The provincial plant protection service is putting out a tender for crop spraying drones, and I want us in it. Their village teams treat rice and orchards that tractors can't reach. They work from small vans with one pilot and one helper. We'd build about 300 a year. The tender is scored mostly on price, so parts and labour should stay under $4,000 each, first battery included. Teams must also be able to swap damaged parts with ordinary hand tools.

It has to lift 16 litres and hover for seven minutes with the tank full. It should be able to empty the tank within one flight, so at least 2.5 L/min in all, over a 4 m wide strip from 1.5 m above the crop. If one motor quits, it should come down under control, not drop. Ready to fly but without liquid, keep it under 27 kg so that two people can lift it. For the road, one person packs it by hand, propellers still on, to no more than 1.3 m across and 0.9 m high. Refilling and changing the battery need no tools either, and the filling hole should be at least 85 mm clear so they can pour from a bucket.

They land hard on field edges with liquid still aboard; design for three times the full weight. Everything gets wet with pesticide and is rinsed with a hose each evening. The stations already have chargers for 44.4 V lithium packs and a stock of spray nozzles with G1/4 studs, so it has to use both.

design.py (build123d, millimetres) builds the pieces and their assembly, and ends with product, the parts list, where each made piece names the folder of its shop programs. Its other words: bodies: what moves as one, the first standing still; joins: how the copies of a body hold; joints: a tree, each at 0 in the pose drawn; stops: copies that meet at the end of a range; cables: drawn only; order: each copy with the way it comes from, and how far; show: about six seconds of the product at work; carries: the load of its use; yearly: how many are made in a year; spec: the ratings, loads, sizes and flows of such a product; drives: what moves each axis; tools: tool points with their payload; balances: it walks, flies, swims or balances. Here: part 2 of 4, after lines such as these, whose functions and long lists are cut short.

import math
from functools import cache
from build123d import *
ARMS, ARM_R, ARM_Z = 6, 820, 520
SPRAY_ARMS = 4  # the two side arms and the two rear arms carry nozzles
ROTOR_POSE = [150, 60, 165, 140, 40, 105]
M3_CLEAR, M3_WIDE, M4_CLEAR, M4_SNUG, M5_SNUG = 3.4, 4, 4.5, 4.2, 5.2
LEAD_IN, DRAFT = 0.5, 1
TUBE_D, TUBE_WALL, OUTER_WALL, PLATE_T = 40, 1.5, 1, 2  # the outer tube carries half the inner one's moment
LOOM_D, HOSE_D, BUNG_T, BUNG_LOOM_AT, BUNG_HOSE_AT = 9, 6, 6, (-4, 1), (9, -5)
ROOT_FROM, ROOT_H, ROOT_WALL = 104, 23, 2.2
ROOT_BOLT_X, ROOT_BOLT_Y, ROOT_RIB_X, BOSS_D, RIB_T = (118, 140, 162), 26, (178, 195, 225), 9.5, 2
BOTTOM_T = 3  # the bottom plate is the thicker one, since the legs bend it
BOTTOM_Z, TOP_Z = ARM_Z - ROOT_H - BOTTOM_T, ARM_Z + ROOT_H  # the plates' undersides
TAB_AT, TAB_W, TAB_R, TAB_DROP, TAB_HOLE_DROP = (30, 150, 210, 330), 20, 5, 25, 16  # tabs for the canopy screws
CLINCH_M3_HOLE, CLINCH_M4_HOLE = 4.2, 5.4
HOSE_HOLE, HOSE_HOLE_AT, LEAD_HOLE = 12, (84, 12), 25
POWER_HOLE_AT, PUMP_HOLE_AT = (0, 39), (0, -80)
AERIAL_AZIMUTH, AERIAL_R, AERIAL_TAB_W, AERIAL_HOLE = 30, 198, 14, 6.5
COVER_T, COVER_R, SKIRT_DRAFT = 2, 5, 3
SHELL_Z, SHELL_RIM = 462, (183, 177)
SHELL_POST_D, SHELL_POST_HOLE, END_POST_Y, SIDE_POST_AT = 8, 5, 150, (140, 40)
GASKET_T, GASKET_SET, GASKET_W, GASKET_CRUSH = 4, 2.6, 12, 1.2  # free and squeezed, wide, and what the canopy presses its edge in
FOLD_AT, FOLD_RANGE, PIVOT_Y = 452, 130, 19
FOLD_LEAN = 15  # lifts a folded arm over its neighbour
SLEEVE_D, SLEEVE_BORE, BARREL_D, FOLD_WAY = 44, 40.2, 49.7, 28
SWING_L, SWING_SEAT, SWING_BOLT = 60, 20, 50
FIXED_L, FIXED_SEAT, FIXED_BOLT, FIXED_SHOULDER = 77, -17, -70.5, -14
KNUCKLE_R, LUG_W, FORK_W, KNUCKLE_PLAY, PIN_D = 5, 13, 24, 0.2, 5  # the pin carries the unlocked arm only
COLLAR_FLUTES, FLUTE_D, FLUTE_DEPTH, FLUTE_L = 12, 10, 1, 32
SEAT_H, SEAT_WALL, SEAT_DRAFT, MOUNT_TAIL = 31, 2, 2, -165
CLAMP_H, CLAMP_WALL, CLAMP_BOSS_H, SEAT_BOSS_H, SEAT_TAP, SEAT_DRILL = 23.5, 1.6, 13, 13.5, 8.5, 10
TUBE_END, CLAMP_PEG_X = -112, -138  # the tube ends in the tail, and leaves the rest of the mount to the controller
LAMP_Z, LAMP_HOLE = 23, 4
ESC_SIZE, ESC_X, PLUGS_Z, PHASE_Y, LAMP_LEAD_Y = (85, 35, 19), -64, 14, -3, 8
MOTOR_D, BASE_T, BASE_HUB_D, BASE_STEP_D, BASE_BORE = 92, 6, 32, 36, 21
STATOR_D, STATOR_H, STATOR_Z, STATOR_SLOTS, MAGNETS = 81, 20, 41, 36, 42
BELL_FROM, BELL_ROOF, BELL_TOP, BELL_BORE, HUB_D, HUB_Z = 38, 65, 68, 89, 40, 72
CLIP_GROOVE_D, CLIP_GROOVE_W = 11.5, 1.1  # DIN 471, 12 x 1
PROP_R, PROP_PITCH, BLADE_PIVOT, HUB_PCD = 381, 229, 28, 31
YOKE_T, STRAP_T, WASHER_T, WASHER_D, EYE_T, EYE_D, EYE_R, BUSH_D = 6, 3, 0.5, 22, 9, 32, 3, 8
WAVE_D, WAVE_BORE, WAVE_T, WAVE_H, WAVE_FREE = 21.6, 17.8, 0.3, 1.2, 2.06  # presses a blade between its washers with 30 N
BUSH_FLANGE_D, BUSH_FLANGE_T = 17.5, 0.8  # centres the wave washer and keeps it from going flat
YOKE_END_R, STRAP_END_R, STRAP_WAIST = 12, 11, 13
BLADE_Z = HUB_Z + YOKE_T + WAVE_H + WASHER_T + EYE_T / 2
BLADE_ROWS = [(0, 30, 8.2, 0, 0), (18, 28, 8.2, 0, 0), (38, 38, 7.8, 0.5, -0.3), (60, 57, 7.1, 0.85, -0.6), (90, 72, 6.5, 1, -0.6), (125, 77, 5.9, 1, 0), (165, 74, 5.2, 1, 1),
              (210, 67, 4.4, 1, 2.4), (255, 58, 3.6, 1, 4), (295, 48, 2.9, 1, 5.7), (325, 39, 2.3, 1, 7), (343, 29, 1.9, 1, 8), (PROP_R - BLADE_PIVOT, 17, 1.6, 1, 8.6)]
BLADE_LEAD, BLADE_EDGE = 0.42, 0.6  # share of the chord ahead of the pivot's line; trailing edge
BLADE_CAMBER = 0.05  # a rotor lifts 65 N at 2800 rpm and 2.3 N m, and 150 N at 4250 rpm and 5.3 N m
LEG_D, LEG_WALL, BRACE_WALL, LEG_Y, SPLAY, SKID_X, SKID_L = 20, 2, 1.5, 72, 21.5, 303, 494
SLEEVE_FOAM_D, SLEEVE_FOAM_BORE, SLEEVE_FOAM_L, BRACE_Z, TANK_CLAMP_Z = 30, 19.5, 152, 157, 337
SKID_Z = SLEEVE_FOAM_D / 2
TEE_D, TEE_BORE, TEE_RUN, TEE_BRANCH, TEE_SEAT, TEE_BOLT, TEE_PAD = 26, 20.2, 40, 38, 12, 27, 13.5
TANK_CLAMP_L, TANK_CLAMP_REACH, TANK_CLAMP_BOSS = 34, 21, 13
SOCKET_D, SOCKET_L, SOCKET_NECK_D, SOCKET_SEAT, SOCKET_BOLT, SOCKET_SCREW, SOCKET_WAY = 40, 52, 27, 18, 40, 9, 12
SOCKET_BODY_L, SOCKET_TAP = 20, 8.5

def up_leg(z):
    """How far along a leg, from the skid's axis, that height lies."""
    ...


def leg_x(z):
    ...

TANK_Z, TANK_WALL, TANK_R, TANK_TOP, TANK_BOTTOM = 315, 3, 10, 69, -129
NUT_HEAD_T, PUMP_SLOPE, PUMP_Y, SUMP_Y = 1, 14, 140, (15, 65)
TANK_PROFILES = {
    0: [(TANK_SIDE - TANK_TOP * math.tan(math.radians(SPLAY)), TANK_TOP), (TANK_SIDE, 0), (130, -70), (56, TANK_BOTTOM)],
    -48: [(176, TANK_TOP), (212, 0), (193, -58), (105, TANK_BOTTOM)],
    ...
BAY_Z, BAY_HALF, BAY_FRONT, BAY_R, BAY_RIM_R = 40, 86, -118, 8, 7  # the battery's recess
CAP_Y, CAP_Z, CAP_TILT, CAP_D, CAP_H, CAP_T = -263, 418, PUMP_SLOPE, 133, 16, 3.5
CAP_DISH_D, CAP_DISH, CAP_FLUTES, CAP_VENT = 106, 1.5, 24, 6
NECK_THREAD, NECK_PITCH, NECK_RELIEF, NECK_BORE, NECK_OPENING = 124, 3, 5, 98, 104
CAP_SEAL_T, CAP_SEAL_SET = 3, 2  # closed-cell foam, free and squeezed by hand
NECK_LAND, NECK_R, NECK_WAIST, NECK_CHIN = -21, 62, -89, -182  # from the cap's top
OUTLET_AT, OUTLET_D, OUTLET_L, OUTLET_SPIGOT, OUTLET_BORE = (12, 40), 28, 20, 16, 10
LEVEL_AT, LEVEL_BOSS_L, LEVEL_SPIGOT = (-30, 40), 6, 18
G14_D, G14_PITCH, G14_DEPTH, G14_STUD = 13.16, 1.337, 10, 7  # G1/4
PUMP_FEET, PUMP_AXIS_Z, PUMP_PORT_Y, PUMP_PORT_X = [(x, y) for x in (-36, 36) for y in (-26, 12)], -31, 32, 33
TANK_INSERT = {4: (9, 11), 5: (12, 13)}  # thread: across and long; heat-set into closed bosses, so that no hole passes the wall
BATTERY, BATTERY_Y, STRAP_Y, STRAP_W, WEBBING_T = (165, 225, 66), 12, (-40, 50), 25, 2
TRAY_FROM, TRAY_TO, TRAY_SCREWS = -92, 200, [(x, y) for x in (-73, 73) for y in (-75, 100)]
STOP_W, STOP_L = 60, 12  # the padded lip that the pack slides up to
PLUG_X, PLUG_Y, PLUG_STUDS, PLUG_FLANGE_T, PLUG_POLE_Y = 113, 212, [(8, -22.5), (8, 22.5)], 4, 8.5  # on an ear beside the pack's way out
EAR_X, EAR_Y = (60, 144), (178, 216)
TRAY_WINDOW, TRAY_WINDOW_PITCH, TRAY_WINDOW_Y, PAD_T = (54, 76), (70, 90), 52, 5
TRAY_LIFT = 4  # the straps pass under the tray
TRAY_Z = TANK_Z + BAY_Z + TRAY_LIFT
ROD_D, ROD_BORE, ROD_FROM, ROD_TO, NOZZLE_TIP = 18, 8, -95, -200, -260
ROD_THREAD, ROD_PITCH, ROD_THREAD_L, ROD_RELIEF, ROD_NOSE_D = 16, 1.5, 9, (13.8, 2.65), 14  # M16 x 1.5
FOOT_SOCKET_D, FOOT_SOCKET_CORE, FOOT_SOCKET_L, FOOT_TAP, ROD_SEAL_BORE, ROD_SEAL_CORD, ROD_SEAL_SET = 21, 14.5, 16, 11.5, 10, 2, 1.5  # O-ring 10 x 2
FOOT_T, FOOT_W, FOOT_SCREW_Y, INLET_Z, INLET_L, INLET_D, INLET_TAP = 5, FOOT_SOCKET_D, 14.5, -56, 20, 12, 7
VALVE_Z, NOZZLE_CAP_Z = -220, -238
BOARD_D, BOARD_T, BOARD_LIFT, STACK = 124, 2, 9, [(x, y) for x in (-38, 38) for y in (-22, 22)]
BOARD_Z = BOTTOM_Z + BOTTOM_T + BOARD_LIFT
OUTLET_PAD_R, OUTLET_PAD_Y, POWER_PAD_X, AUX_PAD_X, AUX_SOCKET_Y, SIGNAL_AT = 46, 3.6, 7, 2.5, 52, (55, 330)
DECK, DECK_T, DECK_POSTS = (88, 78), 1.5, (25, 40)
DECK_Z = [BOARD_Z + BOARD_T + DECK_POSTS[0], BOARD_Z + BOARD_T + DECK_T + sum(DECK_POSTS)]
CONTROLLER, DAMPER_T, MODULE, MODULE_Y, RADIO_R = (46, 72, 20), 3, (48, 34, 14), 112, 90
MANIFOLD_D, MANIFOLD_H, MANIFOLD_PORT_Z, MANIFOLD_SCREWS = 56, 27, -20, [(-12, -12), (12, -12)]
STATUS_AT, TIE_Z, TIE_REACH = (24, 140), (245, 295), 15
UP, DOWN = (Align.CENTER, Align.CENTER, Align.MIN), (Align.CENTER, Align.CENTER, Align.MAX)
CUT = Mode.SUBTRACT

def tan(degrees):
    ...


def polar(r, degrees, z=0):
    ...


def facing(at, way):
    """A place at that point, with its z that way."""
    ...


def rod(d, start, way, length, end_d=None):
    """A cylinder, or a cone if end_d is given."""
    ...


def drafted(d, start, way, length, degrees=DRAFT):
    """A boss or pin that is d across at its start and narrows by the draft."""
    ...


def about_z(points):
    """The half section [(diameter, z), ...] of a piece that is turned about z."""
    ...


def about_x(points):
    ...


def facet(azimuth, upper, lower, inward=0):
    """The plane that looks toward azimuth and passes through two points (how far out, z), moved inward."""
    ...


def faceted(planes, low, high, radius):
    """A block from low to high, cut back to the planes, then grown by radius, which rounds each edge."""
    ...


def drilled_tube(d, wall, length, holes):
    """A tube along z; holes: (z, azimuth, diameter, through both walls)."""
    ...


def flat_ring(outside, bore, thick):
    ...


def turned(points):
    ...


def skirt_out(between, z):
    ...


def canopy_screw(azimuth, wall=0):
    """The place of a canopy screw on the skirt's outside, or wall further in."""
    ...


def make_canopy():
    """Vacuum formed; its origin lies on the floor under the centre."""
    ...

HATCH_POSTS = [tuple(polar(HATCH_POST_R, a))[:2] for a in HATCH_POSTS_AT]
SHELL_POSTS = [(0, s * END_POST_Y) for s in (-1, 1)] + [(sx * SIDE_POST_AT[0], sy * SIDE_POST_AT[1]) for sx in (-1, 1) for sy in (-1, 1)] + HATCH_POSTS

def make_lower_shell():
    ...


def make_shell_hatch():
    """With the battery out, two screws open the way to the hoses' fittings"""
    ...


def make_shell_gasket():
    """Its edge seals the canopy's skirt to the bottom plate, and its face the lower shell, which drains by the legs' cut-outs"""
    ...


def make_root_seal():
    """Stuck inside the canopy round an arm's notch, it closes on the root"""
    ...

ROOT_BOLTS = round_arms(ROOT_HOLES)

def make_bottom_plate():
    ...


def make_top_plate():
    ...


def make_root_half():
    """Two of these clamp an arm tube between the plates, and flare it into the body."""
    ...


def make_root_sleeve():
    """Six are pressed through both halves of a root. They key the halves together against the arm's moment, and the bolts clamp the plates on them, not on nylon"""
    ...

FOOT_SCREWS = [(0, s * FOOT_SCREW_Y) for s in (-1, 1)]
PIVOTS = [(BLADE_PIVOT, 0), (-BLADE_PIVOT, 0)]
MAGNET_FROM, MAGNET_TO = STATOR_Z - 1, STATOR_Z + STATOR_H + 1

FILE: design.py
def make_propeller_strap():
    with BuildPart() as strap:
        with BuildSketch() as flat:
            Rectangle(2 * BLADE_PIVOT, STRAP_WAIST)
            with Locations(*PIVOTS):
                Circle(STRAP_END_R)
            fillet([v for v in flat.vertices() if abs(v.X) < BLADE_PIVOT and abs(v.Y) > 1], 8)
            with Locations(*PIVOTS):
                Circle(M5_SNUG / 2, mode=CUT)
        extrude(amount=STRAP_T)
    return strap.part


BUSH_L, BUSH_FIT = WAVE_H + EYE_T + 2 * WASHER_T, BUSH_D - 0.1
BUSH_OUTSIDE = [(BUSH_FIT - 0.6, BUSH_L), (BUSH_FIT, BUSH_L - 0.3), (BUSH_FIT, BUSH_FLANGE_T), (BUSH_FLANGE_D, BUSH_FLANGE_T), (BUSH_FLANGE_D, 0)]


def make_blade_bush():
    """The pivot bolt clamps it between yoke and strap; its length sets the wave washer's push."""
    return turned(BUSH_OUTSIDE + [(M5_SNUG, 0), (M5_SNUG, BUSH_L)])


def blade_plane(row, hand):
    """A section's plane: its x runs along the chord to the leading edge, and its y is up."""
    x, _, _, share, rise = row
    twist = share * math.atan(PROP_PITCH / (2 * math.pi * max(x + BLADE_PIVOT, 100)))
    return Plane((x, 0, rise), x_dir=(0, hand * math.cos(twist), math.sin(twist)), z_dir=(hand, 0, 0))


def mean_line(row, hand, u, off=0):
    """The point of a section's camber line that lies the share u of the chord behind the leading edge, or off above it."""
    _, chord, _, share, _ = row
    lead = 0.5 + share * (BLADE_LEAD - 0.5)
    return blade_plane(row, hand).from_local_coords(((lead - u) * chord, 4 * BLADE_CAMBER * share * chord * u * (1 - u) + off))


def aerofoil(row, hand):
    """Between the neck's full oval and the wing's section, by the row's share."""
    _, _, thick, share, _ = row
    places = [1, 0.94, 0.8, 0.6, 0.42, 0.27, 0.15, 0.06, 0.015]
    wing = lambda u: math.sqrt(u) * (1 - u) / 0.385 * (thick - BLADE_EDGE) / 2 + BLADE_EDGE / 2 * min(1, 4 * math.sqrt(u))
    oval = lambda u: thick / 2 * max(1 - abs(2 * u - 1) ** 3, 0.03) ** (1 / 3)
    side = lambda way: [mean_line(row, hand, u, way * (share * wing(u) + (1 - share) * oval(u))) for u in places]
    points = side(1) + [mean_line(row, hand, 0)] + side(-1)[::-1]
    return Wire([Edge.make_spline(points, parameters=list(range(len(points)))), Edge.make_line(points[-1], points[0])])


@cache
def make_blade(hand):
    """hand 1 turns anticlockwise seen from above, -1 clockwise."""
    with BuildPart() as blade:
        Cylinder(EYE_D / 2, EYE_T, rotation=(0, 0, 180))
        fillet(blade.edges().filter_by(GeomType.CIRCLE), EYE_R)
        add(Solid.make_loft([aerofoil(row, hand) for row in BLADE_ROWS]))
        Cylinder((BUSH_D + 0.15) / 2, EYE_T, mode=CUT)
    return blade.part


def make_anticlockwise_blade():
    return make_blade(1)


def make_clockwise_blade():
    return make_blade(-1)


# ---------------------------------------------------------------- landing gear

LEG_L = up_leg(BOTTOM_Z) - SOCKET_SEAT - TEE_SEAT
# A leg is bent most at the rung, so it has no hole there: that tee is bonded on, with epoxy let in through its bolt holes.
LEG_HOLES = [(TEE_BOLT - TEE_SEAT, 0, M4_SNUG, True), (up_leg(TANK_CLAMP_Z) - TEE_SEAT, 0, M5_SNUG, True),
             (up_leg(BOTTOM_Z) - SOCKET_BOLT - TEE_SEAT, 90, M4_SNUG, True)]
RUNG_L, BRACE_L = 2 * (LEG_Y - TEE_SEAT), 2 * (leg_x(BRACE_Z) - TEE_SEAT)
RUNG_HOLES = [(TEE_BOLT - TEE_SEAT, 0, M4_SNUG, True), (RUNG_L / 2, SPLAY - 90, M4_SNUG, True), (RUNG_L - TEE_BOLT + TEE_SEAT, 0, M4_SNUG, True)]
BRACE_HOLES = [(z, 0, M4_SNUG, True) for z in (TEE_BOLT - TEE_SEAT, BRACE_L - TEE_BOLT + TEE_SEAT)]
SKID_HOLES = [(SKID_L / 2 + s * LEG_Y, 0, M4_SNUG, True) for s in (-1, 1)]


def make_leg():
    return drilled_tube(LEG_D, LEG_WALL, LEG_L, LEG_HOLES)


def make_rung():
    return drilled_tube(LEG_D, BRACE_WALL, RUNG_L, RUNG_HOLES)


def make_cross_brace():
    return drilled_tube(LEG_D, BRACE_WALL, BRACE_L, BRACE_HOLES)


def make_skid():
    return drilled_tube(LEG_D, LEG_WALL, SKID_L, SKID_HOLES)


def make_skid_sleeve():
    return flat_ring(SLEEVE_FOAM_D, SLEEVE_FOAM_BORE, SLEEVE_FOAM_L)


def run_bores(length):
    """The two halves of a bore along x, drafted from the middle out."""
    return [rod(TEE_BORE, (0, 0, 0), (way, 0, 0), length / 2, TEE_BORE + length * tan(0.6)) for way in (1, -1)]


def bolt_pads(at):
    return [drafted(BOSS_D + 1, (*at, 0), (0, 0, way), TEE_PAD, 2) for way in (1, -1)]


def tee_skin():
    return rod(TEE_D + 0.6, (-TEE_RUN / 2, 0, 0), (1, 0, 0), TEE_RUN).fuse(rod(TEE_D - 0.4, (0, 0, 0), (0, 1, 0), TEE_BRANCH), *bolt_pads((0, 0)), *bolt_pads((0, TEE_BOLT)))


def tee_branch_bore():
    depth = TEE_BRANCH - TEE_SEAT
    return rod(TEE_BORE, (0, TEE_SEAT, 0), (0, 1, 0), depth, TEE_BORE + 2 * depth * tan(0.6)).fuse(drafted(LEG_D - 4, (0, TEE_SEAT, 0), (0, -1, 0), TEE_SEAT))


TEE_BOLTS = [(0, 0), (0, TEE_BOLT)]


def make_tee():
    """The run lies along x and the branch along y; a bolt crosses each tube."""
    with BuildPart() as tee:
        add(tee_skin())
        add(run_bores(TEE_RUN), mode=CUT)
        add(tee_branch_bore(), mode=CUT)
        with Locations(*TEE_BOLTS):
            Cylinder(M4_SNUG / 2, 40, mode=CUT)
    return tee.part


def tank_clamp_skin():
    return rod(TEE_D, (-TANK_CLAMP_L / 2, 0, 0), (1, 0, 0), TANK_CLAMP_L).fuse(bolt_pads((0, 0))[0], drafted(TANK_CLAMP_BOSS + 1.5, (0, 0, 0), (0, 0, -1), TANK_CLAMP_REACH, 2))


def tank_clamp_pins():
    return [rod(M5_SNUG, (0, 0, 0), (0, 0, way), 25, M5_SNUG + 50 * tan(0.6)) for way in (1, -1)]


def make_tank_clamp():
    """A sleeve on the leg with a lug toward the tank; one bolt passes through both."""
    with BuildPart() as clamp:
        add(tank_clamp_skin())
        add(run_bores(TANK_CLAMP_L), mode=CUT)
        add(tank_clamp_pins(), mode=CUT)
    return clamp.part


SOCKET_OUTSIDE = [(SOCKET_D, 9), (SOCKET_D, 1 - SOCKET_BODY_L), (SOCKET_D - 2, -SOCKET_BODY_L), (SOCKET_NECK_D, -SOCKET_BODY_L), (SOCKET_NECK_D, 1 - SOCKET_L), (SOCKET_NECK_D - 2, -SOCKET_L)]
SOCKET_INSIDE = [(TEE_BORE + 2 * LEAD_IN, -SOCKET_L), (TEE_BORE, LEAD_IN - SOCKET_L), (TEE_BORE, -SOCKET_SEAT), (SOCKET_WAY, -SOCKET_SEAT), (SOCKET_WAY, 9)]
SOCKET_FACE = Plane(Rot(0, SPLAY, 0))  # lies on the bottom plate
SOCKET_DRILL = SOCKET_TAP + 2.5


def make_leg_socket():
    with BuildPart() as socket:
        revolve(about_z(SOCKET_OUTSIDE + SOCKET_INSIDE), Axis.Z)
        split(bisect_by=SOCKET_FACE, keep=Keep.BOTTOM)
        with Locations(SOCKET_FACE), GridLocations(2 * SOCKET_SCREW, 2 * SOCKET_SCREW, 2, 2):
            Cylinder(2, SOCKET_TAP, align=DOWN, mode=CUT)  # M4
            Cylinder(1.65, SOCKET_DRILL, align=DOWN, mode=CUT)
        add(rod(M4_SNUG, (0, -20, -SOCKET_BOLT), (0, 1, 0), 40), mode=CUT)
    return socket.part


# ---------------------------------------------------------------- tank

NECK = Pos(0, CAP_Y, CAP_Z - TANK_Z) * Rot(CAP_TILT, 0, 0)  # the cap's top, in the tank
SUMP_Z = TANK_BOTTOM - TANK_R
PUMP = Pos(0, PUMP_Y, TANK_BOTTOM + (PUMP_Y - SUMP_Y[1]) * tan(PUMP_SLOPE)) * Rot(PUMP_SLOPE, 0, 0) * Pos(0, 0, -TANK_R)
SIDES = [Rot(0, 0, a) * Pos(SKID_X, 0, SKID_Z) * Rot(0, -SPLAY, 0) for a in (0, 180)]  # z up the legs, x outward
LEGS = [side * Pos(0, s * LEG_Y, 0) for side in SIDES for s in (-1, 1)]
# the faces of the blind inserts in the tank's wall, each with its z outward
HANGER_NUTS = [Pos(0, 0, -TANK_Z) * leg * facing((-TANK_CLAMP_REACH, 0, up_leg(TANK_CLAMP_Z)), (1, 0, 0)) for leg in LEGS]
TRAY_NUTS = [Pos(x, y, BAY_Z + TRAY_LIFT) for x, y in TRAY_SCREWS]
PUMP_NUTS = [PUMP * facing((x, y, -NUT_HEAD_T), (0, 0, -1)) for x, y in PUMP_FEET]
TANK_INSERTS = [(place, 5) for place in HANGER_NUTS] + [(place, 4) for place in TRAY_NUTS + PUMP_NUTS]
TANK_HOLES = [(facing((*OUTLET_AT, SUMP_Z), (0, 0, -1)), OUTLET_SPIGOT), (facing((*LEVEL_AT, SUMP_Z), (0, 0, -1)), LEVEL_SPIGOT)]


def insert_plugs(wall=0):
    """The room that the inserts take, or with wall the bosses that the melt forms round them."""
    plugs = []
    for place, size in TANK_INSERTS:
        across, long = TANK_INSERT[size]
        plug = rod(across + 2 * wall, (0, 0, 0), (0, 0, -1), long + wall)
        plugs.append((plug.fillet(wall, plug.faces().sort_by(Axis.Z)[0].edges()) if wall else plug).moved(place))
    return plugs


def filler_neck(wall):
    """The neck, drafted about its own axis, with a round chin that runs into the nose."""
    top, waist = NECK_R - wall, NECK_R + 1.5 - wall
    with BuildPart(mode=Mode.PRIVATE) as neck:
        with BuildSketch(Plane.XZ) as half:
            with Locations((0, NECK_WAIST)):
                Ellipse(waist, NECK_WAIST - NECK_CHIN - wall)
                Rectangle(80, 120, align=(Align.MIN, Align.MAX), mode=Mode.INTERSECT)
            Polygon((0, NECK_WAIST), (waist, NECK_WAIST), (top, NECK_LAND - wall), (0, NECK_LAND - wall), align=None)
            fillet(half.vertices().group_by(Axis.Y)[-1].sort_by(Axis.X)[-1], 6 - wall)
        revolve(axis=Axis.Z)
    return neck.part.solid().rotate(Axis.Z, 90).moved(NECK)


@cache
def tank_body(wall=0):
    """The tank's outside, or with wall the room for the liquid."""
    profiles = {b % 360: rows for a, rows in TANK_PROFILES.items() for b in (a, 180 - a)}
    planes = [facet(a, upper, lower) for a, rows in profiles.items() for upper, lower in zip(rows, rows[1:])]
    floor = BAY_Z + BAY_R
    bay = [facet(a, (out + 100 * tan(lean), floor + 100), (out, floor)) for a, out, lean in ((0, BAY_HALF, 15), (180, BAY_HALF, 15), (270, -BAY_FRONT, 25))]
    with BuildPart(mode=Mode.PRIVATE) as body:
        add(faceted(planes, TANK_BOTTOM, TANK_TOP, TANK_R - wall))
        add(faceted(bay, floor, floor + 60, BAY_R + wall), mode=CUT)
        fillet(body.edges(Select.NEW), BAY_RIM_R - wall)
        add(filler_neck(wall))
        add(insert_plugs(wall), mode=CUT)
    return body.part.solid()


def make_tank():
    with BuildPart() as tank:
        add(tank_body())
        add(tank_body(TANK_WALL), mode=CUT)
        with Locations(NECK * Pos(0, 0, NECK_LAND)):
            Cylinder(NECK_OPENING / 2, 12, mode=CUT)
        for place, size in TANK_HOLES:
            with Locations(place):
                Cylinder(size / 2, 12, mode=CUT)
    return tank.part


NECK_TOP = -CAP_T - CAP_SEAL_SET
NECK_OUTSIDE = [(NECK_THREAD - 4, NECK_TOP), (NECK_THREAD, NECK_TOP - 2), (NECK_THREAD, NECK_LAND + NECK_RELIEF), (NECK_THREAD - 5, NECK_LAND + NECK_RELIEF), (NECK_THREAD - 5, NECK_LAND),
                (NECK_OPENING - 0.2, NECK_LAND), (NECK_OPENING - 0.2, NECK_LAND - TANK_WALL)]
NECK_INSIDE = [(NECK_BORE, NECK_LAND - TANK_WALL), (NECK_BORE, NECK_LAND + 3), (NECK_THREAD - 14, NECK_LAND + 3), (NECK_THREAD - 14, NECK_TOP)]


def make_neck_ring():
    """The filler's thread, spin-welded to the tank"""
    return turned(NECK_OUTSIDE + NECK_INSIDE)


CAP_OUTSIDE = [(CAP_D - 3, 0), (CAP_D, -1.5), (CAP_D, 0.5 - CAP_H), (CAP_D - 1, -CAP_H)]
CAP_FLUTE_L, CAP_RELIEF_D = CAP_H - 5, NECK_THREAD + 0.5


def make_filler_cap():
    inside = [(NECK_THREAD, -CAP_H), (NECK_THREAD, -CAP_T - NECK_RELIEF), (CAP_RELIEF_D, -CAP_T - NECK_RELIEF), (CAP_RELIEF_D, -CAP_T),
              (CAP_VENT, -CAP_T), (CAP_VENT, -CAP_DISH), (CAP_DISH_D, -CAP_DISH), (CAP_DISH_D, 0)]
    with BuildPart() as cap:
        revolve(about_z(CAP_OUTSIDE + inside), Axis.Z)
        with PolarLocations(CAP_D / 2 - FLUTE_DEPTH + FLUTE_D / 2, CAP_FLUTES):
            Cylinder(FLUTE_D / 2, CAP_FLUTE_L, align=DOWN, mode=CUT)
    return cap.part


def make_cap_seal():
    return flat_ring(CAP_RELIEF_D + 0.5, NECK_THREAD - 16, CAP_SEAL_T)


OUTLET_OUTSIDE = [(OUTLET_SPIGOT - 0.2, TANK_WALL), (OUTLET_SPIGOT - 0.2, 0), (OUTLET_D, 0), (OUTLET_D, -4), (OUTLET_D - 8, -8), (OUTLET_D - 8, -OUTLET_L)]
LEVEL_OUTSIDE = [(LEVEL_SPIGOT - 0.2, TANK_WALL), (LEVEL_SPIGOT - 0.2, 0), (OUTLET_D, 0), (OUTLET_D, 1 - LEVEL_BOSS_L), (OUTLET_D - 2, -LEVEL_BOSS_L)]
G14_CORE, OUTLET_CORE_Z = 11.8, G14_DEPTH + 3 - OUTLET_L


def make_outlet_boss():
    """Spin-welded under the sump, and tapped G1/4."""
    return turned(OUTLET_OUTSIDE + [(G14_D, -OUTLET_L), (G14_D, G14_DEPTH - OUTLET_L), (G14_CORE, G14_DEPTH - OUTLET_L), (G14_CORE, OUTLET_CORE_Z), (OUTLET_BORE, OUTLET_CORE_Z), (OUTLET_BORE, TANK_WALL)])


def make_level_boss():
    """Spin-welded under the sump, and tapped G1/4 for the level switch"""
    return turned(LEVEL_OUTSIDE + [(G14_D, -LEVEL_BOSS_L), (G14_D, TANK_WALL)])


PLUG_HOLES = [(PLUG_X + across, PLUG_Y - back) for back, across in PLUG_STUDS]
STOP_Y = BATTERY_Y - BATTERY[1] / 2 - PAD_T
STOP_ROOT = STOP_Y + TAB_R  # where the lip's bend begins


def tray_outline():
    """What tray and pad share."""
    with BuildSketch(mode=Mode.PRIVATE) as flat:
        with Locations((0, (TRAY_FROM + TRAY_TO) / 2)):
            RectangleRounded(BATTERY[0], TRAY_TO - TRAY_FROM, 10)
        with Locations((0, TRAY_WINDOW_Y)), GridLocations(*TRAY_WINDOW_PITCH, 2, 3):
            RectangleRounded(*TRAY_WINDOW, 10, mode=CUT)
    return flat.sketch


def tray_flat(lip_end):
    """The tray's outline and holes, with its lip out to lip_end."""
    with BuildSketch(mode=Mode.PRIVATE) as flat:
        add(tray_outline())
        with Locations((EAR_X[0], EAR_Y[0])):
            RectangleRounded(EAR_X[1] - EAR_X[0], EAR_Y[1] - EAR_Y[0], 6, align=(Align.MIN, Align.MIN))
        with Locations((0, lip_end)):
            Rectangle(STOP_W, TRAY_FROM - lip_end, align=(Align.CENTER, Align.MIN))
        with Locations(*TRAY_SCREWS):
            Circle(M4_CLEAR / 2, mode=CUT)
        with Locations(*PLUG_HOLES):
            Circle(1.5, mode=CUT)  # for M3 clinch studs
    return flat.sketch


def make_battery_tray():
    end = Plane((0, STOP_ROOT, PLATE_T / 2), x_dir=(1, 0, 0), z_dir=(0, -1, 0)) * Face.make_rect(STOP_W, PLATE_T)
    bend = Axis((0, STOP_ROOT, PLATE_T + TAB_R), (-1, 0, 0))
    with BuildPart() as tray:
        extrude(tray_flat(STOP_ROOT), PLATE_T)
        revolve(end, bend, 90)
        extrude(end.rotate(bend, 90), STOP_L)
    return tray.part


def make_tray_pad():
    """The pack slides out on it, over the sunk heads of the tray's screws."""
    with BuildPart() as pad:
        with BuildSketch():
            add(tray_outline())
            with Locations(*TRAY_SCREWS):
                Circle(4.5, mode=CUT)
        extrude(amount=PAD_T)
    return pad.part


def make_stop_pad():
    with BuildPart() as pad:
        with BuildSketch():
            RectangleRounded(STOP_W, STOP_L, 2)
        extrude(amount=PAD_T)
    return pad.part


# ---------------------------------------------------------------- drop rod

INLET_FACE, FOOT_FLOOR = (INLET_L, 0, INLET_Z), ROD_FROM + FOOT_SOCKET_L


def foot_skin():
    """Drawn from the flange's middle line both ways, for its draft."""
    rows = [(0, FOOT_W / 2, FOOT_T + 0.25), (4, FOOT_W / 2 - 0.05, FOOT_T + 0.18), (FOOT_SCREW_Y + 5, FOOT_W / 2 - 2.5, FOOT_T - 0.09)]  # y, half width, thickness
    flange = [Solid.make_loft([Wire.make_polygon([(x, way * y, z) for x, z in ((-w, -CLAMP_H), (w, -CLAMP_H), (w, -CLAMP_H - t), (-w, -CLAMP_H - t))])
                               for y, w, t in rows], ruled=True) for way in (1, -1)]
    stem = turned([(0, -CLAMP_H - 1), (ROD_D, -CLAMP_H - 1), (ROD_D, FOOT_FLOOR + 2), (FOOT_SOCKET_D, FOOT_FLOOR - 2), (FOOT_SOCKET_D, ROD_FROM), (0, ROD_FROM)])
    return flange[0].fuse(flange[1], stem, rod(INLET_D, (0, 0, INLET_Z), (1, 0, 0), INLET_L))


def foot_cores():
    """The dry core from the top, the wet bore with the rod's socket from below, and the inlet's passage."""
    wet = turned([(0, ROD_FROM), (FOOT_SOCKET_CORE + 0.1, ROD_FROM), (FOOT_SOCKET_CORE - 0.2, FOOT_FLOOR), (10.2, FOOT_FLOOR), (9.6, INLET_Z + 3.5), (7, INLET_Z + 5), (0, INLET_Z + 5)])
    dry = turned([(0, -CLAMP_H), (13, -CLAMP_H), (12.2, INLET_Z + 8.5), (4, INLET_Z + 7.5), (0, INLET_Z + 7.5)])
    return [dry, wet, drafted(4.8, INLET_FACE, (-1, 0, 0), INLET_L - 2, 0.6)]


def make_rod_foot():
    """Hangs the drop rod under the clamp and feeds it from the side."""
    with BuildPart() as foot:
        add(foot_skin())
        add(foot_cores(), mode=CUT)
        add(rod(6, INLET_FACE, (-1, 0, 0), INLET_TAP), mode=CUT)  # M6
        add(rod(5, INLET_FACE, (-1, 0, 0), INLET_L - 3), mode=CUT)
        add(rod(ROD_THREAD, (0, 0, ROD_FROM), (0, 0, 1), FOOT_TAP), mode=CUT)
        with Locations((0, 0, -CLAMP_H)), Locations(*FOOT_SCREWS):
            Cylinder(M3_CLEAR / 2, 12, mode=CUT)
    return foot.part


ROD_TIP, ROD_THREAD_TO, ROD_THREAD_FROM = FOOT_FLOOR - ROD_SEAL_SET, ROD_FROM + ROD_THREAD_L, ROD_FROM + ROD_RELIEF[1]
ROD_OUTSIDE = [(ROD_NOSE_D, ROD_TIP), (ROD_NOSE_D, ROD_THREAD_TO + 1), (ROD_THREAD, ROD_THREAD_TO), (ROD_THREAD, ROD_THREAD_FROM), (ROD_RELIEF[0], ROD_THREAD_FROM), (ROD_RELIEF[0], ROD_FROM),
               (ROD_D, ROD_FROM), (ROD_D, ROD_TO)]
ROD_CORE_TO = ROD_TO + G14_DEPTH + 3


def make_drop_rod():
    """An acetal pipe. It screws into the foot up to its shoulder, and its nose then squeezes an O-ring; its lower end is tapped G1/4 for the nozzle."""
    return turned(ROD_OUTSIDE + [(G14_D, ROD_TO), (G14_D, ROD_TO + G14_DEPTH), (G14_CORE, ROD_TO + G14_DEPTH), (G14_CORE, ROD_CORE_TO), (ROD_BORE, ROD_CORE_TO), (ROD_BORE, ROD_TIP)])


# ---------------------------------------------------------------- board and decks

def make_distribution_board():
    with BuildPart() as board:
        with BuildSketch():
            Circle(BOARD_D / 2)
            with Locations(*STACK):
                Circle(1.6, mode=CUT)
            with Locations(POWER_HOLE_AT), GridLocations(2 * POWER_PAD_X, 1, 2, 1):
                Circle(2.2, mode=CUT)  # battery leads
            with PolarLocations(OUTLET_PAD_R, ARMS), GridLocations(1, 2 * OUTLET_PAD_Y, 1, 2):
                Circle(1.35, mode=CUT)  # XT60I pins
            with PolarLocations(OUTLET_PAD_R + 3.65, ARMS):
                SlotOverall(2, 1, rotation=90, mode=CUT)
            with GridLocations(2 * AUX_PAD_X, 2 * AUX_SOCKET_Y, 2, 2):
                Circle(0.9, mode=CUT)  # XT30 pins
        extrude(amount=BOARD_T)
    return board.part


def make_avionics_deck():
    with BuildPart() as deck:
        with BuildSketch():
            RectangleRounded(*DECK, 14)
            with Locations(*STACK):
                Circle(M3_CLEAR / 2, mode=CUT)
        extrude(amount=DECK_T)
    return deck.part


def make_damper_pad():
    with BuildPart() as pad:
        with BuildSketch():
            RectangleRounded(CONTROLLER[0] - 4, CONTROLLER[1] - 8, 4)
        extrude(amount=DAMPER_T)
    return pad.part


# ---------------------------------------------------------------- standard parts

HEADS = {3: (5.5, 2.5), 4: (7, 3), 5: (8.5, 4)}  # ISO 4762: head and key


def cap_screw(d, length):
    head, key = HEADS[d]
    with BuildPart() as screw:
        revolve(about_z([(0, -length), (0.77 * d, -length), (d, 0.12 * d - length), (d, 0), (head, 0), (head, 0.9 * d), (head - 0.18 * d, d), (0, d)]), Axis.Z)
        with BuildSketch(Plane.XY.offset(d)):
            RegularPolygon(key / 2, 6, major_radius=False)
        extrude(amount=-0.55 * d, mode=CUT)
    return screw.part


def button_screw(d, length):
    """ISO 7380"""
    with BuildPart() as screw:
        revolve(about_z([(0, -length), (0.77 * d, -length), (d, 0.12 * d - length), (d, 0), (1.9 * d, 0), (1.9 * d, 0.08 * d), (1.73 * d, 0.22 * d), (0.8 * d, 0.55 * d), (0, 0.55 * d)]), Axis.Z)
        with BuildSketch(Plane.XY.offset(0.55 * d)):
            RegularPolygon((d + 1) / 4, 6, major_radius=False)
        extrude(amount=-0.35 * d, mode=CUT)
    return screw.part


def lock_nut(d):
    """ISO 10511"""
    flats = HEADS[d][0]
    with BuildPart() as nut:
        with BuildSketch():
            RegularPolygon(flats / 2, 6, major_radius=False)
        extrude(amount=0.8 * d)
        add(rod(0.94 * flats, (0, 0, 0.8 * d), (0, 0, 1), 0.2 * d + 1, 0.8 * flats))
        Cylinder(d / 2, 12, mode=CUT)
    return nut.part


def clinch_stud(d, length):
    return turned([(0, 0), (d, 0), (d, length - 0.12 * d), (0.77 * d, length), (0, length)])


def make_wave_washer():
    """Drawn at its fitted height; free, it stands WAVE_FREE high."""
    rise = (WAVE_H - WAVE_T) / 2
    rim = lambda d: Edge.make_spline([polar(d / 2, a, rise + rise * math.cos(math.radians(3 * a))) for a in range(0, 360, 10)], periodic=True)
    with BuildPart() as washer:
        extrude(Face.make_surface_from_curves(rim(WAVE_BORE), rim(WAVE_D)), amount=WAVE_T, dir=(0, 0, 1))
    return washer.part


def clinch_nut(d, shank, body, high):
    return turned([(d, -0.9), (shank, -0.9), (shank, 0), (body, 0), (body, high), (d, high)])


def tank_insert(d):
    """Blind, with its face on z = 0. Its knurls, 0.4 larger, melt their way into the boss; they are left off"""
    across, long = TANK_INSERT[d]
    return turned([(d, 0), (across, 0), (across, -long), (0, -long), (0, 1 - long), (d, 1 - long)])


POST_AF, POST_STUD, POST_UNDERCUT = 5.5, 6, 0.75  # M3


def hexagon_post(length):
    with BuildPart() as post:
        Cylinder(0.59 * POST_AF, length, align=UP)
        chamfer(post.edges().filter_by(GeomType.CIRCLE), 0.08 * POST_AF)
        with BuildSketch():
            RegularPolygon(POST_AF / 2, 6, major_radius=False, rotation=30)
        extrude(amount=length, mode=Mode.INTERSECT)
        with Locations((0, 0, length)):
            Cylinder(1.5, POST_STUD, align=DOWN, mode=CUT)
        Cylinder(1.175, POST_UNDERCUT, align=DOWN)
        with Locations((0, 0, -POST_UNDERCUT)):
            Cylinder(1.5, POST_STUD - POST_UNDERCUT, align=DOWN)
        chamfer(post.edges().group_by(Axis.Z)[0], 0.3)
    return post.part


def grommet(hole, bore, flange, skin=0, panel=BOTTOM_T):
    """With a skin, each lead or hose pierces its own tight hole in it; these are left off"""
    with BuildPart() as ring:
        with Locations((0, 0, 1), (0, 0, -panel - 1)):
            Cylinder(flange / 2, 2)
        fillet(ring.edges(), 0.8)
        Cylinder(hole / 2, panel, align=DOWN)
        with Locations((0, 0, 2 - skin)):
            Cylinder(bore / 2, 12, align=DOWN, mode=CUT)
        fillet(ring.edges().filter_by(GeomType.CIRCLE).filter_by(lambda e: abs(e.radius - bore / 2) < 0.01).sort_by(Axis.Z)[:1 if skin else 2], 0.4)
    return ring.part


def make_hinge_pin():
    """ISO 8734"""
    with BuildPart() as pin:
        revolve(about_z([(0, 0), (PIN_D - 1.6 * tan(15), 0), (PIN_D, 0.8), (PIN_D, FORK_W), (0, FORK_W)]), Axis.Z)
        fillet(pin.edges().filter_by(GeomType.CIRCLE).sort_by(Axis.Z)[-1], 0.4)
    return pin.part


def make_circlip():
    """DIN 471, 12 x 1"""
    with BuildPart() as clip:
        with BuildSketch():
            with Locations((0, 0.36)):
                Circle(7.2)
            with Locations((0, -6.3)):
                Rectangle(10, 5.6)
            Circle(9.05, mode=Mode.INTERSECT)
            Circle(CLIP_GROOVE_D / 2, mode=CUT)
            Rectangle(3.3, 12, align=(Align.CENTER, Align.MAX), mode=CUT)
            with Locations((-3.35, -6.5), (3.35, -6.5)):
                Circle(0.85, mode=CUT)
        extrude(amount=1)
    return clip.part


def make_skid_plug():
    """Four thin ribs, 0.4 larger than the tube's bore, bend back and grip it."""
    bore, deep = LEG_D - 2 * LEG_WALL, 11
    with BuildPart() as plug:
        Cylinder(LEG_D / 2, 3, align=UP)
        fillet(plug.faces().sort_by(Axis.Z)[-1].edges(), 1.2)
        Cylinder(bore / 2 - 1.2, deep, align=DOWN)
        with Locations(*((0, 0, -deep * (k + 1) / 4.6) for k in range(4))):
            Cylinder(bore / 2 + 0.2, 0.9, align=UP)
        Cylinder(bore / 2 - 2.4, deep, align=DOWN, mode=CUT)
    return plug.part


def make_cable_tie():
    """Pulled tight round a leg and what runs beside it."""
    with BuildPart() as tie:
        with BuildSketch():
            for grow, mode in ((1.2, Mode.ADD), (0, CUT)):
                with BuildSketch(mode=Mode.PRIVATE) as loop:
                    big, small = LEG_D / 2 + grow, 5.5 + grow
                    lean = math.degrees(math.asin((big - small) / TIE_REACH))
                    Circle(big)
                    with Locations((TIE_REACH, 0)):
                        Circle(small)
                    Polygon(polar(big, lean - 90), polar(small, lean - 90) + (TIE_REACH, 0), polar(small, 90 - lean) + (TIE_REACH, 0), polar(big, 90 - lean), align=None)
                add(loop.sketch, mode=mode)
        extrude(amount=1.8, both=True)
        with Locations((TIE_REACH + 8.3, 0, 0)):
            Box(4.6, 6.4, 6.2)
    return tie.part


# ---------------------------------------------------------------- bought units

def make_stator():
    """Laminations on a hub, with a coil on each tooth."""
    with BuildPart() as stator:
        with BuildSketch(Plane.XY.offset(STATOR_Z)):
            Circle(26)
            with PolarLocations(32, STATOR_SLOTS):
                Rectangle(15, 2.2)
            with PolarLocations(STATOR_D / 2 - 0.9, STATOR_SLOTS):
                Rectangle(1.6, 5.4)
            Circle(BASE_HUB_D / 2 + 0.02, mode=CUT)
        extrude(amount=STATOR_H)
        with Locations((0, 0, STATOR_Z + STATOR_H / 2)), PolarLocations(32.5, STATOR_SLOTS):
            Box(11, 4.2, STATOR_H + 5)
    return stator.part


def make_magnet_ring():
    with BuildPart() as ring:
        with BuildSketch(Plane.XY.offset(MAGNET_FROM)):
            Circle(BELL_BORE / 2 - 0.02)
            Circle(STATOR_D / 2 + 0.5, mode=CUT)
            with PolarLocations(STATOR_D / 2 + 1, MAGNETS):
                Rectangle(3, 1, mode=CUT)
        extrude(amount=MAGNET_TO - MAGNET_FROM)
    return ring.part


def cased(size, round_by=3):
    """A cased unit that stands on z = 0."""
    with BuildPart() as case:
        with BuildSketch():
            RectangleRounded(*size[:2], round_by)
        extrude(amount=size[2])
        fillet(case.faces().sort_by(Axis.Z)[-1].edges(), round_by / 2)
    return case.part


def make_arm_lamp():
    with BuildPart() as lamp:
        add(cased((12, 32, 5), 4))
        Cylinder(LAMP_HOLE / 2, 4, align=DOWN)
    return lamp.part


def make_safety_switch():
    """Its lit button lies flush inside a groove, so that nothing knocks it"""
    with BuildPart() as switch:
        add(cased((24, 24, 7)))
        with BuildSketch(Plane.XY.offset(7)):
            Circle(8)
            Circle(6.5, mode=CUT)
        extrude(amount=-1, mode=CUT)
    return switch.part


def make_flight_controller():
    with BuildPart() as unit:
        add(cased(CONTROLLER))
        with Locations((0, 0, CONTROLLER[2] / 2)), GridLocations(9, CONTROLLER[1], 4, 2):
            Box(7, 3, 5, mode=CUT)  # sockets
    return unit.part


def make_satellite_receiver():
    return turned([(0, 0), (60, 0), (62, 3), (62, 11), (52, 16), (0, 17)])

def make_aerial():
    """A whip that hangs from its bulkhead socket, whose nut is on top of the plate."""
    with BuildPart() as aerial:
        revolve(about_z([(0, 7), (6.35, 7), (6.35, 0), (10, 0), (10, -24), (9, -26), (9, -40), (7.5, -100), (5.5, -146), (3, -148), (0, -148)]), Axis.Z)
    return aerial.part


def make_aerial_nut():
    with BuildPart() as nut:
        with BuildSketch():
            RegularPolygon(4, 6, major_radius=False)
            Circle(6.35 / 2, mode=CUT)
        extrude(amount=2)
    return nut.part


def keyed(wide, high, at):
    """The section of a plug with two corners cut off, across x."""
    w, h, c = wide / 2, high / 2, high / 3
    return Face(Wire.make_polygon([(at, y, z) for y, z in ((-w, -h), (w - c, -h), (w, c - h), (w, h - c), (w - c, h), (-w, h))]))


def socket_half(wide, high, long):
    """Its mouth lies at x = 0 and looks along x."""
    with BuildPart() as socket:
        Box(long, wide, high, align=(Align.MAX, Align.CENTER, Align.CENTER))
        extrude(keyed(wide - 2, high - 2, 0), long / 2, dir=(-1, 0, 0), mode=CUT)
    return socket.part


def plug_half(wide, high, long):
    with BuildPart() as plug:
        Box(long, wide, high, align=(Align.MIN, Align.CENTER, Align.CENTER))
        extrude(keyed(wide - 2 + PLUG_GRIP, high - 2 + PLUG_GRIP, 0), long / 2, dir=(-1, 0, 0))
    return plug.part


XT60, XT30, SIGNAL_PLUG, MAIN_PLUG = (15.6, 8.2, 16), (10.2, 5.2, 8), (13, 4.4, 5), (34, 16, 26)  # wide, high, long
PHASE_PLUG, LAMP_PLUG = (13.6, 6, 10), (4, 4, 5)
PLUG_GRIP = 0.04


def make_main_socket():
    with BuildPart() as socket:
        add(socket_half(*MAIN_PLUG))
        with BuildSketch(Plane.XY.offset(-MAIN_PLUG[1] / 2)):
            with Locations((-PLUG_STUDS[0][0], 0)):
                SlotCenterToCenter(2 * PLUG_STUDS[1][1], 8, rotation=90)
                Rectangle(10, MAIN_PLUG[0] - 2, mode=CUT)
            with Locations(*((-x, y) for x, y in PLUG_STUDS)):
                Circle(M3_CLEAR / 2, mode=CUT)
        extrude(amount=PLUG_FLANGE_T)
    return socket.part


def make_battery():
    """With a webbing loop on its back to pull it out by."""
    with BuildPart() as pack:
        add(cased(BATTERY, 10))
        with BuildSketch(Plane.XY.offset(BATTERY[2] / 2)):
            with Locations((0, BATTERY[1] / 2)):
                RectangleRounded(84, 56, 14)
                RectangleRounded(84 - 2 * WEBBING_T, 56 - 2 * WEBBING_T, 12, mode=CUT)
        extrude(amount=STRAP_W)
    return pack.part


def make_battery_strap():
    """Hook-and-loop webbing, drawn tight round the battery and the tray."""
    with BuildPart() as strap:
        with BuildSketch(Plane.XZ):
            for grow, mode in ((WEBBING_T, Mode.ADD), (0, CUT)):
                w, top = BATTERY[0] / 2 + grow, PLATE_T + PAD_T + BATTERY[2] + grow
                loop = Face(Wire.make_polygon([(-w, -grow), (w, -grow), (w, top), (-w, top)]))
                add(loop.fillet_2d(5 + grow, [v for v in loop.vertices() if v.Y > 1]), mode=mode)
        extrude(amount=STRAP_W / 2, both=True)
    return strap.part


def make_cap_vent():
    """A rubber duckbill that lets air in and keeps liquid back."""
    return turned([(1.5, -CAP_DISH + 1.5), (11, -CAP_DISH + 1.5), (12, -CAP_DISH), (CAP_VENT, -CAP_DISH), (CAP_VENT, -CAP_T), (8, -CAP_T), (3.5, -11), (1.5, -11)])


FILTER_L = 52


def make_strainer():
    """Screws into the pump's inlet; z runs against the flow. With the stop valve shut, its ribbed barrel unscrews and frees the mesh, which is left off"""
    with BuildPart() as strainer:
        revolve(about_z([(6, -G14_STUD), (G14_D, -G14_STUD), (G14_D, 0), (17, 0), (17, 4), (30, 6), (30, 38), (15, 42), (15, FILTER_L),
                         (8.2, FILTER_L), (8.2, 38), (24, 35), (24, 9), (6, 7)]), Axis.Z)
        with Locations((0, 0, 14)), PolarLocations(15, 10):
            Box(2, 2, 22, align=UP)
    return strainer.part


ELBOW_H, ELBOW_REACH, KNOB_Z = 15.5, 23.5, 23


def make_outlet_elbow():
    """The stop valve's body; with its hose pulled off, it is also the tank's drain."""
    with BuildPart() as elbow:
        with BuildSketch():
            RegularPolygon(8, 6, major_radius=False)
        extrude(amount=5.5)
        Cylinder(G14_D / 2, G14_STUD, align=DOWN)
        Cylinder(7.5, KNOB_Z, align=UP)
        add(rod(14, (0, 0, ELBOW_H), (1, 0, 0), ELBOW_REACH))
        add(rod(6, (0, 0, -G14_STUD), (0, 0, 1), ELBOW_H + G14_STUD + 3), mode=CUT)
        add(rod(5.6, (0, 0, ELBOW_H), (1, 0, 0), 8), mode=CUT)
        add(rod(8.2, (5, 0, ELBOW_H), (1, 0, 0), 20), mode=CUT)
        add(rod(5.05, (0, 0, KNOB_Z), (0, 0, -1), 3.5), mode=CUT)
    return elbow.part


def make_valve_knob():
    """Open along the hose; a quarter turn shuts it."""
    with BuildPart() as knob:
        add(rod(5, (0, 0, KNOB_Z), (0, 0, -1), 3.4))
        add(rod(14, (0, 0, KNOB_Z), (0, 0, 1), 3))
        with BuildSketch(Plane.XY.offset(KNOB_Z + 1)):
            SlotOverall(22, 5)
        extrude(amount=8)
    return knob.part


FITTING_L, FITTING_BEND = 19, Pos(0, 0, 9) * Rot(0, 45, 0)


def make_inlet_fitting():
    with BuildPart() as fitting:
        with BuildSketch():
            RegularPolygon(5, 6, major_radius=False)
        extrude(amount=4)
        Cylinder(3, 5, align=DOWN)
        Cylinder(4.5, FITTING_BEND.position.Z, align=UP)
        with Locations(FITTING_BEND):
            Sphere(5.2)
            add(turned([(0, 0), (9, 0), (11.8, 4), (11.8, 16.5), (8, 16.5), (8, 17.6), (10, 17.6), (10, FITTING_L), (0, FITTING_L)]))
            add(turned([(0, -1), (3.2, -1), (3.2, 5), (6.2, 5), (6.2, FITTING_L), (0, FITTING_L)]), mode=CUT)
        add(rod(3.6, (0, 0, -5), (0, 0, 1), FITTING_BEND.position.Z + 6.5), mode=CUT)
    return fitting.part


LEVEL_STUD, LEVEL_BODY_L = 9, 14


def make_level_switch():
    """A prism on a G1/4 stud, with a hexagon under it."""
    with BuildPart() as switch:
        revolve(about_z([(0, LEVEL_STUD + 8), (9, LEVEL_STUD + 3.5), (9, LEVEL_STUD), (G14_D, LEVEL_STUD), (G14_D, 0), (12, 0), (12, -LEVEL_BODY_L), (0, -LEVEL_BODY_L)]), Axis.Z)
        with BuildSketch():
            RegularPolygon(8.5, 6, major_radius=False)
        extrude(amount=-6)
    return switch.part


PUMP_ROTOR_FROM, PUMP_ROTOR_TO = -42, -20


def make_pump_body():
    """Foot, eccentric's case and valve head; liquid comes in at -x and leaves at +x, by G1/4 ports. The cap on the head holds the bypass valve's spring."""
    with BuildPart() as pump:
        with BuildSketch(Plane.XY.offset(-NUT_HEAD_T)):
            with Locations((0, 2)):
                RectangleRounded(84, 72, 6)
            with Locations(*PUMP_FEET):
                Circle(M4_CLEAR / 2, mode=CUT)
        extrude(amount=-3)
        add(rod(48, (0, PUMP_ROTOR_TO + 0.5, PUMP_AXIS_Z), (0, 1, 0), 34))
        with BuildSketch(Plane.XY.offset(-NUT_HEAD_T)):
            with Locations((0, 23)):
                RectangleRounded(52, 42, 9)
        extrude(amount=-57)
        fillet(pump.faces().sort_by(Axis.Z)[0].edges(), 4)
        add(rod(19, (-PUMP_PORT_X, PUMP_PORT_Y, PUMP_AXIS_Z), (1, 0, 0), 2 * PUMP_PORT_X))
        add(rod(6, (-PUMP_PORT_X, PUMP_PORT_Y, PUMP_AXIS_Z), (1, 0, 0), 2 * PUMP_PORT_X), mode=CUT)
        for side in (-1, 1):
            add(rod(G14_D, (side * PUMP_PORT_X, PUMP_PORT_Y, PUMP_AXIS_Z), (-side, 0, 0), G14_DEPTH), mode=CUT)
        add(rod(20, (0, PUMP_PORT_Y + 10, PUMP_AXIS_Z), (0, 1, 0), 14, 16))
        add(rod(6.05, (0, PUMP_ROTOR_TO, PUMP_AXIS_Z), (0, 1, 0), 24), mode=CUT)
    return pump.part


def make_pump_rotor():
    with BuildPart() as rotor:
        add(rod(42, (0, PUMP_ROTOR_FROM, PUMP_AXIS_Z), (0, 1, 0), PUMP_ROTOR_TO - PUMP_ROTOR_FROM))
        chamfer(rotor.faces().sort_by(Axis.Y)[0].edges(), 2)
        add(rod(6, (0, PUMP_ROTOR_TO, PUMP_AXIS_Z), (0, 1, 0), 23))
        with Locations(Plane.XZ.offset(-PUMP_ROTOR_FROM)), Locations((0, PUMP_AXIS_Z)), PolarLocations(12, 5):
            Cylinder(3.5, 6, mode=CUT)
    return rotor.part


METER_L, METER_H = 44, 22


def make_flow_meter():
    """Screws into the pump's outlet; z runs with the flow."""
    with BuildPart() as meter:
        revolve(about_z([(0, -G14_STUD), (G14_D, -G14_STUD), (G14_D, 0), (16, 0), (16, 6), (14, 6), (14, METER_L), (0, METER_L)]), Axis.Z)
        add(rod(28, (-9, 0, 21), (1, 0, 0), METER_H))
        Cylinder(3, 3 * METER_L, mode=CUT)
        add(rod(8.2, (0, 0, METER_L), (0, 0, -1), 12), mode=CUT)
    return meter.part


MANIFOLD_INLET = 30
HOSE_AZIMUTH = [60 * k + math.degrees(math.atan2(HOSE_HOLE_AT[1], HOSE_HOLE_AT[0])) for k in range(SPRAY_ARMS)]


def make_manifold():
    """Hangs under the bottom plate: one push-in inlet and four outlets."""
    with BuildPart() as manifold:
        revolve(about_z([(0, 0), (44, 0), (44, -12), (MANIFOLD_D, -13), (MANIFOLD_D, -MANIFOLD_H), (0, -MANIFOLD_H)]), Axis.Z)
        for azimuth, size in [(MANIFOLD_INLET + 8, 8.2)] + [(a, 6.2) for a in HOSE_AZIMUTH]:
            add(rod(size, polar(MANIFOLD_D / 2 - 11, azimuth, MANIFOLD_PORT_Z), polar(1, azimuth), 12), mode=CUT)
            add(rod(4, (0, 0, MANIFOLD_PORT_Z), polar(1, azimuth), 20), mode=CUT)
        with Locations((0, 0, MANIFOLD_PORT_Z)):
            Cylinder(10, 7, mode=CUT)
        with Locations(*MANIFOLD_SCREWS):
            Cylinder(1.5, 9, align=DOWN, mode=CUT)
    return manifold.part


def make_nozzle_body():
    """With its diaphragm anti-drip valve toward +x; it swivels on its G1/4 stud until its nut is tightened."""
    with BuildPart() as body:
        revolve(about_z([(0, ROD_TO + G14_STUD), (G14_D, ROD_TO + G14_STUD), (G14_D, ROD_TO), (21, ROD_TO), (21, NOZZLE_CAP_Z + 2), (18, NOZZLE_CAP_Z), (18, NOZZLE_CAP_Z - 11), (0, NOZZLE_CAP_Z - 11)]), Axis.Z)
        with Locations((0, 0, VALVE_Z)):
            add(Solid.revolve(about_x([(0, 0), (19, 0), (19, 11), (29, 12), (29, 23), (20, 26), (16, 31), (0, 31)]), 360, Axis.X))
        with Locations(Location((12, 0, VALVE_Z), (0, 90, 0))), PolarLocations(15, 10):
            Cylinder(1.8, 14, align=UP, mode=CUT)  # grip
        add(rod(7, (0, 0, ROD_TO + G14_STUD), (0, 0, -1), 70), mode=CUT)
    return body.part


def make_nozzle_cap():
    z = NOZZLE_CAP_Z
    with BuildPart() as cap:
        revolve(about_z([(18, z), (24, z), (24, z - 13), (18, z - 18), (10.2, z - 18), (10.2, z - 14), (18, z - 14)]), Axis.Z)
        with Locations((0, 0, z - 7)), PolarLocations(12.5, 2):
            Box(4, 3, 12)  # wings
    return cap.part


def make_fan_tip():
    z = NOZZLE_CAP_Z
    with BuildPart() as tip:
        revolve(about_z([(5, z - 11), (15, z - 11), (15, z - 14), (10, z - 14), (10, NOZZLE_TIP + 2), (7, NOZZLE_TIP), (1, NOZZLE_TIP), (1, NOZZLE_TIP + 3), (5, NOZZLE_TIP + 5)]), Axis.Z)
        with Locations(Location((0, 0, NOZZLE_TIP), (45, 0, 0))):
            Box(12, 2.2, 2.2, mode=CUT)  # the vee that spreads the fan
    return tip.part


# ---------------------------------------------------------------- where the copies are

OVER = Rot(180, 0, 0)
ARM = [Pos(0, 0, ARM_Z) * Rot(0, 0, 60 * k) for k in range(ARMS)]
FOLD = [arm * Pos(FOLD_AT, 0, 0) * Rot(FOLD_LEAN, 0, 0) for arm in ARM]
MOTOR = [arm * Pos(ARM_R, 0, 0) for arm in ARM]
ROTOR = [motor * Rot(0, 0, ROTOR_POSE[k] - 60 * k) for k, motor in enumerate(MOTOR)]
BLADE = [rotor * Rot(0, 0, a) * Pos(BLADE_PIVOT, 0, BLADE_Z) for rotor in ROTOR for a in (0, 180)]
SPRAY = MOTOR[:SPRAY_ARMS]
NOZZLE = [Pos(motor.position) for motor in SPRAY]  # each is swivelled to have its valve toward +x, so that all fans spread across the flight path
TANK = Pos(0, 0, TANK_Z)
CAP = TANK * NECK
OUTLET = TANK * Pos(*OUTLET_AT, SUMP_Z)
ELBOW = OUTLET * Pos(0, 0, -OUTLET_L) * Rot(0, 0, 170) * OVER
INLET = Location(Plane(INLET_FACE, x_dir=(0, 0, 1), z_dir=(1, 0, 0)))
METER = TANK * PUMP * Location(Plane((PUMP_PORT_X, PUMP_PORT_Y, PUMP_AXIS_Z), x_dir=(0, -1, 0), z_dir=(1, 0, 0)))
FILTER = TANK * PUMP * Location(Plane((-PUMP_PORT_X, PUMP_PORT_Y, PUMP_AXIS_Z), x_dir=(0, 1, 0), z_dir=(-1, 0, 0)))
LEVEL = TANK * Pos(*LEVEL_AT, SUMP_Z)
FLOOR_Z, ROOF_Z, BOARD_TOP = BOTTOM_Z + BOTTOM_T, TOP_Z + PLATE_T, BOARD_Z + BOARD_T
CONTROLLER_Z = DECK_Z[0] + DECK_T + DAMPER_T


def along(at, z_dir, x_dir):
    return Location(Plane(at, x_dir=x_dir, z_dir=z_dir))


def on_level(points, z, turn=Location()):
    return [Pos(x, y, z) * turn for x, y in points]


def each(frames, *places):
    return [frame * place for frame in frames for place in places]


SOCKET = each(LEGS, Pos(0, 0, up_leg(BOTTOM_Z)))
# five tees a side: two on the skid, two on the legs, one on the rung
TEE = each(SIDES, *(along((0, s * LEG_Y, 0), (1, 0, 0), (0, 1, 0)) for s in (-1, 1)), *(along((0, s * LEG_Y, up_leg(BRACE_Z)), (1, 0, 0), (0, 0, s)) for s in (-1, 1)),
           Pos(0, 0, up_leg(BRACE_Z)) * Rot(0, SPLAY, 90))
TANK_CLAMP = each(LEGS, along((0, 0, up_leg(TANK_CLAMP_Z)), (1, 0, 0), (0, 0, 1)))
GEAR_BOLT = ([tee * Pos(*at, TEE_PAD) for k, tee in enumerate(TEE) for at in (TEE_BOLTS[1:] if k % 5 in (2, 3) else TEE_BOLTS)]
             + [socket * facing((0, s * SOCKET_NECK_D / 2, -SOCKET_BOLT), (0, s, 0)) for socket, s in zip(SOCKET, (-1, 1, -1, 1))])
SLEEVE_BOLT = each(FOLD, *(Pos(x, 0, SLEEVE_D / 2) for x in (FIXED_BOLT, SWING_BOLT)))
SKID_END = each(SIDES, *(facing((0, s * SKID_L / 2, 0), (0, s, 0)) for s in (-1, 1)))
TIE = [leg * Pos(0, 0, up_leg(z)) * Rot(0, 0, s * 90) for leg, s in zip(LEGS[:2], (-1, 1)) for z in TIE_Z]
MOTOR_SOCKET = [Rot(0, 0, 60 * k) * Pos(OUTLET_PAD_R + XT60[2], 0, BOARD_TOP + XT60[1] / 2) for k in range(ARMS)]
AUX_SOCKET = [along((0, s * AUX_SOCKET_Y, BOARD_TOP + XT30[2]), (0, 1, 0), (0, 0, 1)) for s in (-1, 1)]
SIGNAL_SOCKET = along(polar(*SIGNAL_AT, BOARD_TOP + SIGNAL_PLUG[2]), polar(1, SIGNAL_AT[1]), (0, 0, 1))
MAIN_SOCKET = Pos(PLUG_X, PLUG_Y, TRAY_Z + PLATE_T + MAIN_PLUG[1] / 2) * Rot(0, 0, 90)
ESC_Z, ESC_FRONT = SEAT_H - SEAT_WALL - ESC_SIZE[2], ESC_X + ESC_SIZE[0] / 2
PHASE_SOCKET, LAMP_SOCKET = Pos(ESC_FRONT + PHASE_PLUG[2], PHASE_Y, PLUGS_Z), Pos(ESC_FRONT + LAMP_PLUG[2], LAMP_LEAD_Y, PLUGS_Z)
BUNGS_X = (ROOT_FROM, ARM_R + TUBE_END - BUNG_T)
ROOT_SEAL_PLACE = along((skirt_out(False, FLOOR_Z - 1) - COVER_T / math.cos(math.radians(SKIRT_DRAFT)), 0, FLOOR_Z - 1 - ARM_Z), (-1, 0, -tan(SKIRT_DRAFT)), (0, -1, 0))
RADIO = Rot(0, 0, AERIAL_AZIMUTH) * Pos(RADIO_R, 0, ROOF_Z)
AERIAL = Pos(polar(AERIAL_R, AERIAL_AZIMUTH, BOTTOM_Z))

if __name__ == "__main__":
    def copies(piece, places):
        return [place * piece for place in places]

    assembly = Compound(children=[
        Pos(0, 0, BOTTOM_Z) * make_bottom_plate(),  # Bottom plate-1
        Pos(0, 0, TOP_Z) * make_top_plate(),  # Top plate-1
        Location() * make_canopy(),  # Canopy-1
        Location() * make_lower_shell(),  # Lower shell-1
        Pos(0, 0, BOTTOM_Z - GASKET_T) * make_shell_gasket(),  # Shell gasket-1
        *copies(make_root_seal(), each(ARM, ROOT_SEAL_PLACE)),  # Root seal
        *copies(button_screw(3, 8), map(canopy_screw, TAB_AT)),  # Canopy screw
        *copies(clinch_nut(3, CLINCH_M3_HOLE, 6.3, 1.5), [canopy_screw(a, COVER_T + PLATE_T) * OVER for a in TAB_AT]),  # Canopy nut
        *copies(flat_ring(SHELL_POST_D, 4, BOTTOM_Z - SHELL_Z - COVER_T), on_level(SHELL_POSTS, BOTTOM_Z, OVER)),  # Shell standoff
        *copies(button_screw(4, 10), on_level(SHELL_POSTS, FLOOR_Z)),  # Standoff screw
        *copies(button_screw(4, 10), on_level(SHELL_POSTS[:ARMS], SHELL_Z, OVER) + on_level(HATCH_POSTS, SHELL_Z - COVER_T, OVER)),  # Shell screw
        Pos(0, 0, SHELL_Z - COVER_T) * make_shell_hatch(),  # Shell hatch-1
        *copies(make_root_half(), each(ARM, OVER, Location())),  # Root half
        *copies(make_root_sleeve(), on_level(ROOT_BOLTS, ARM_Z)),  # Root sleeve
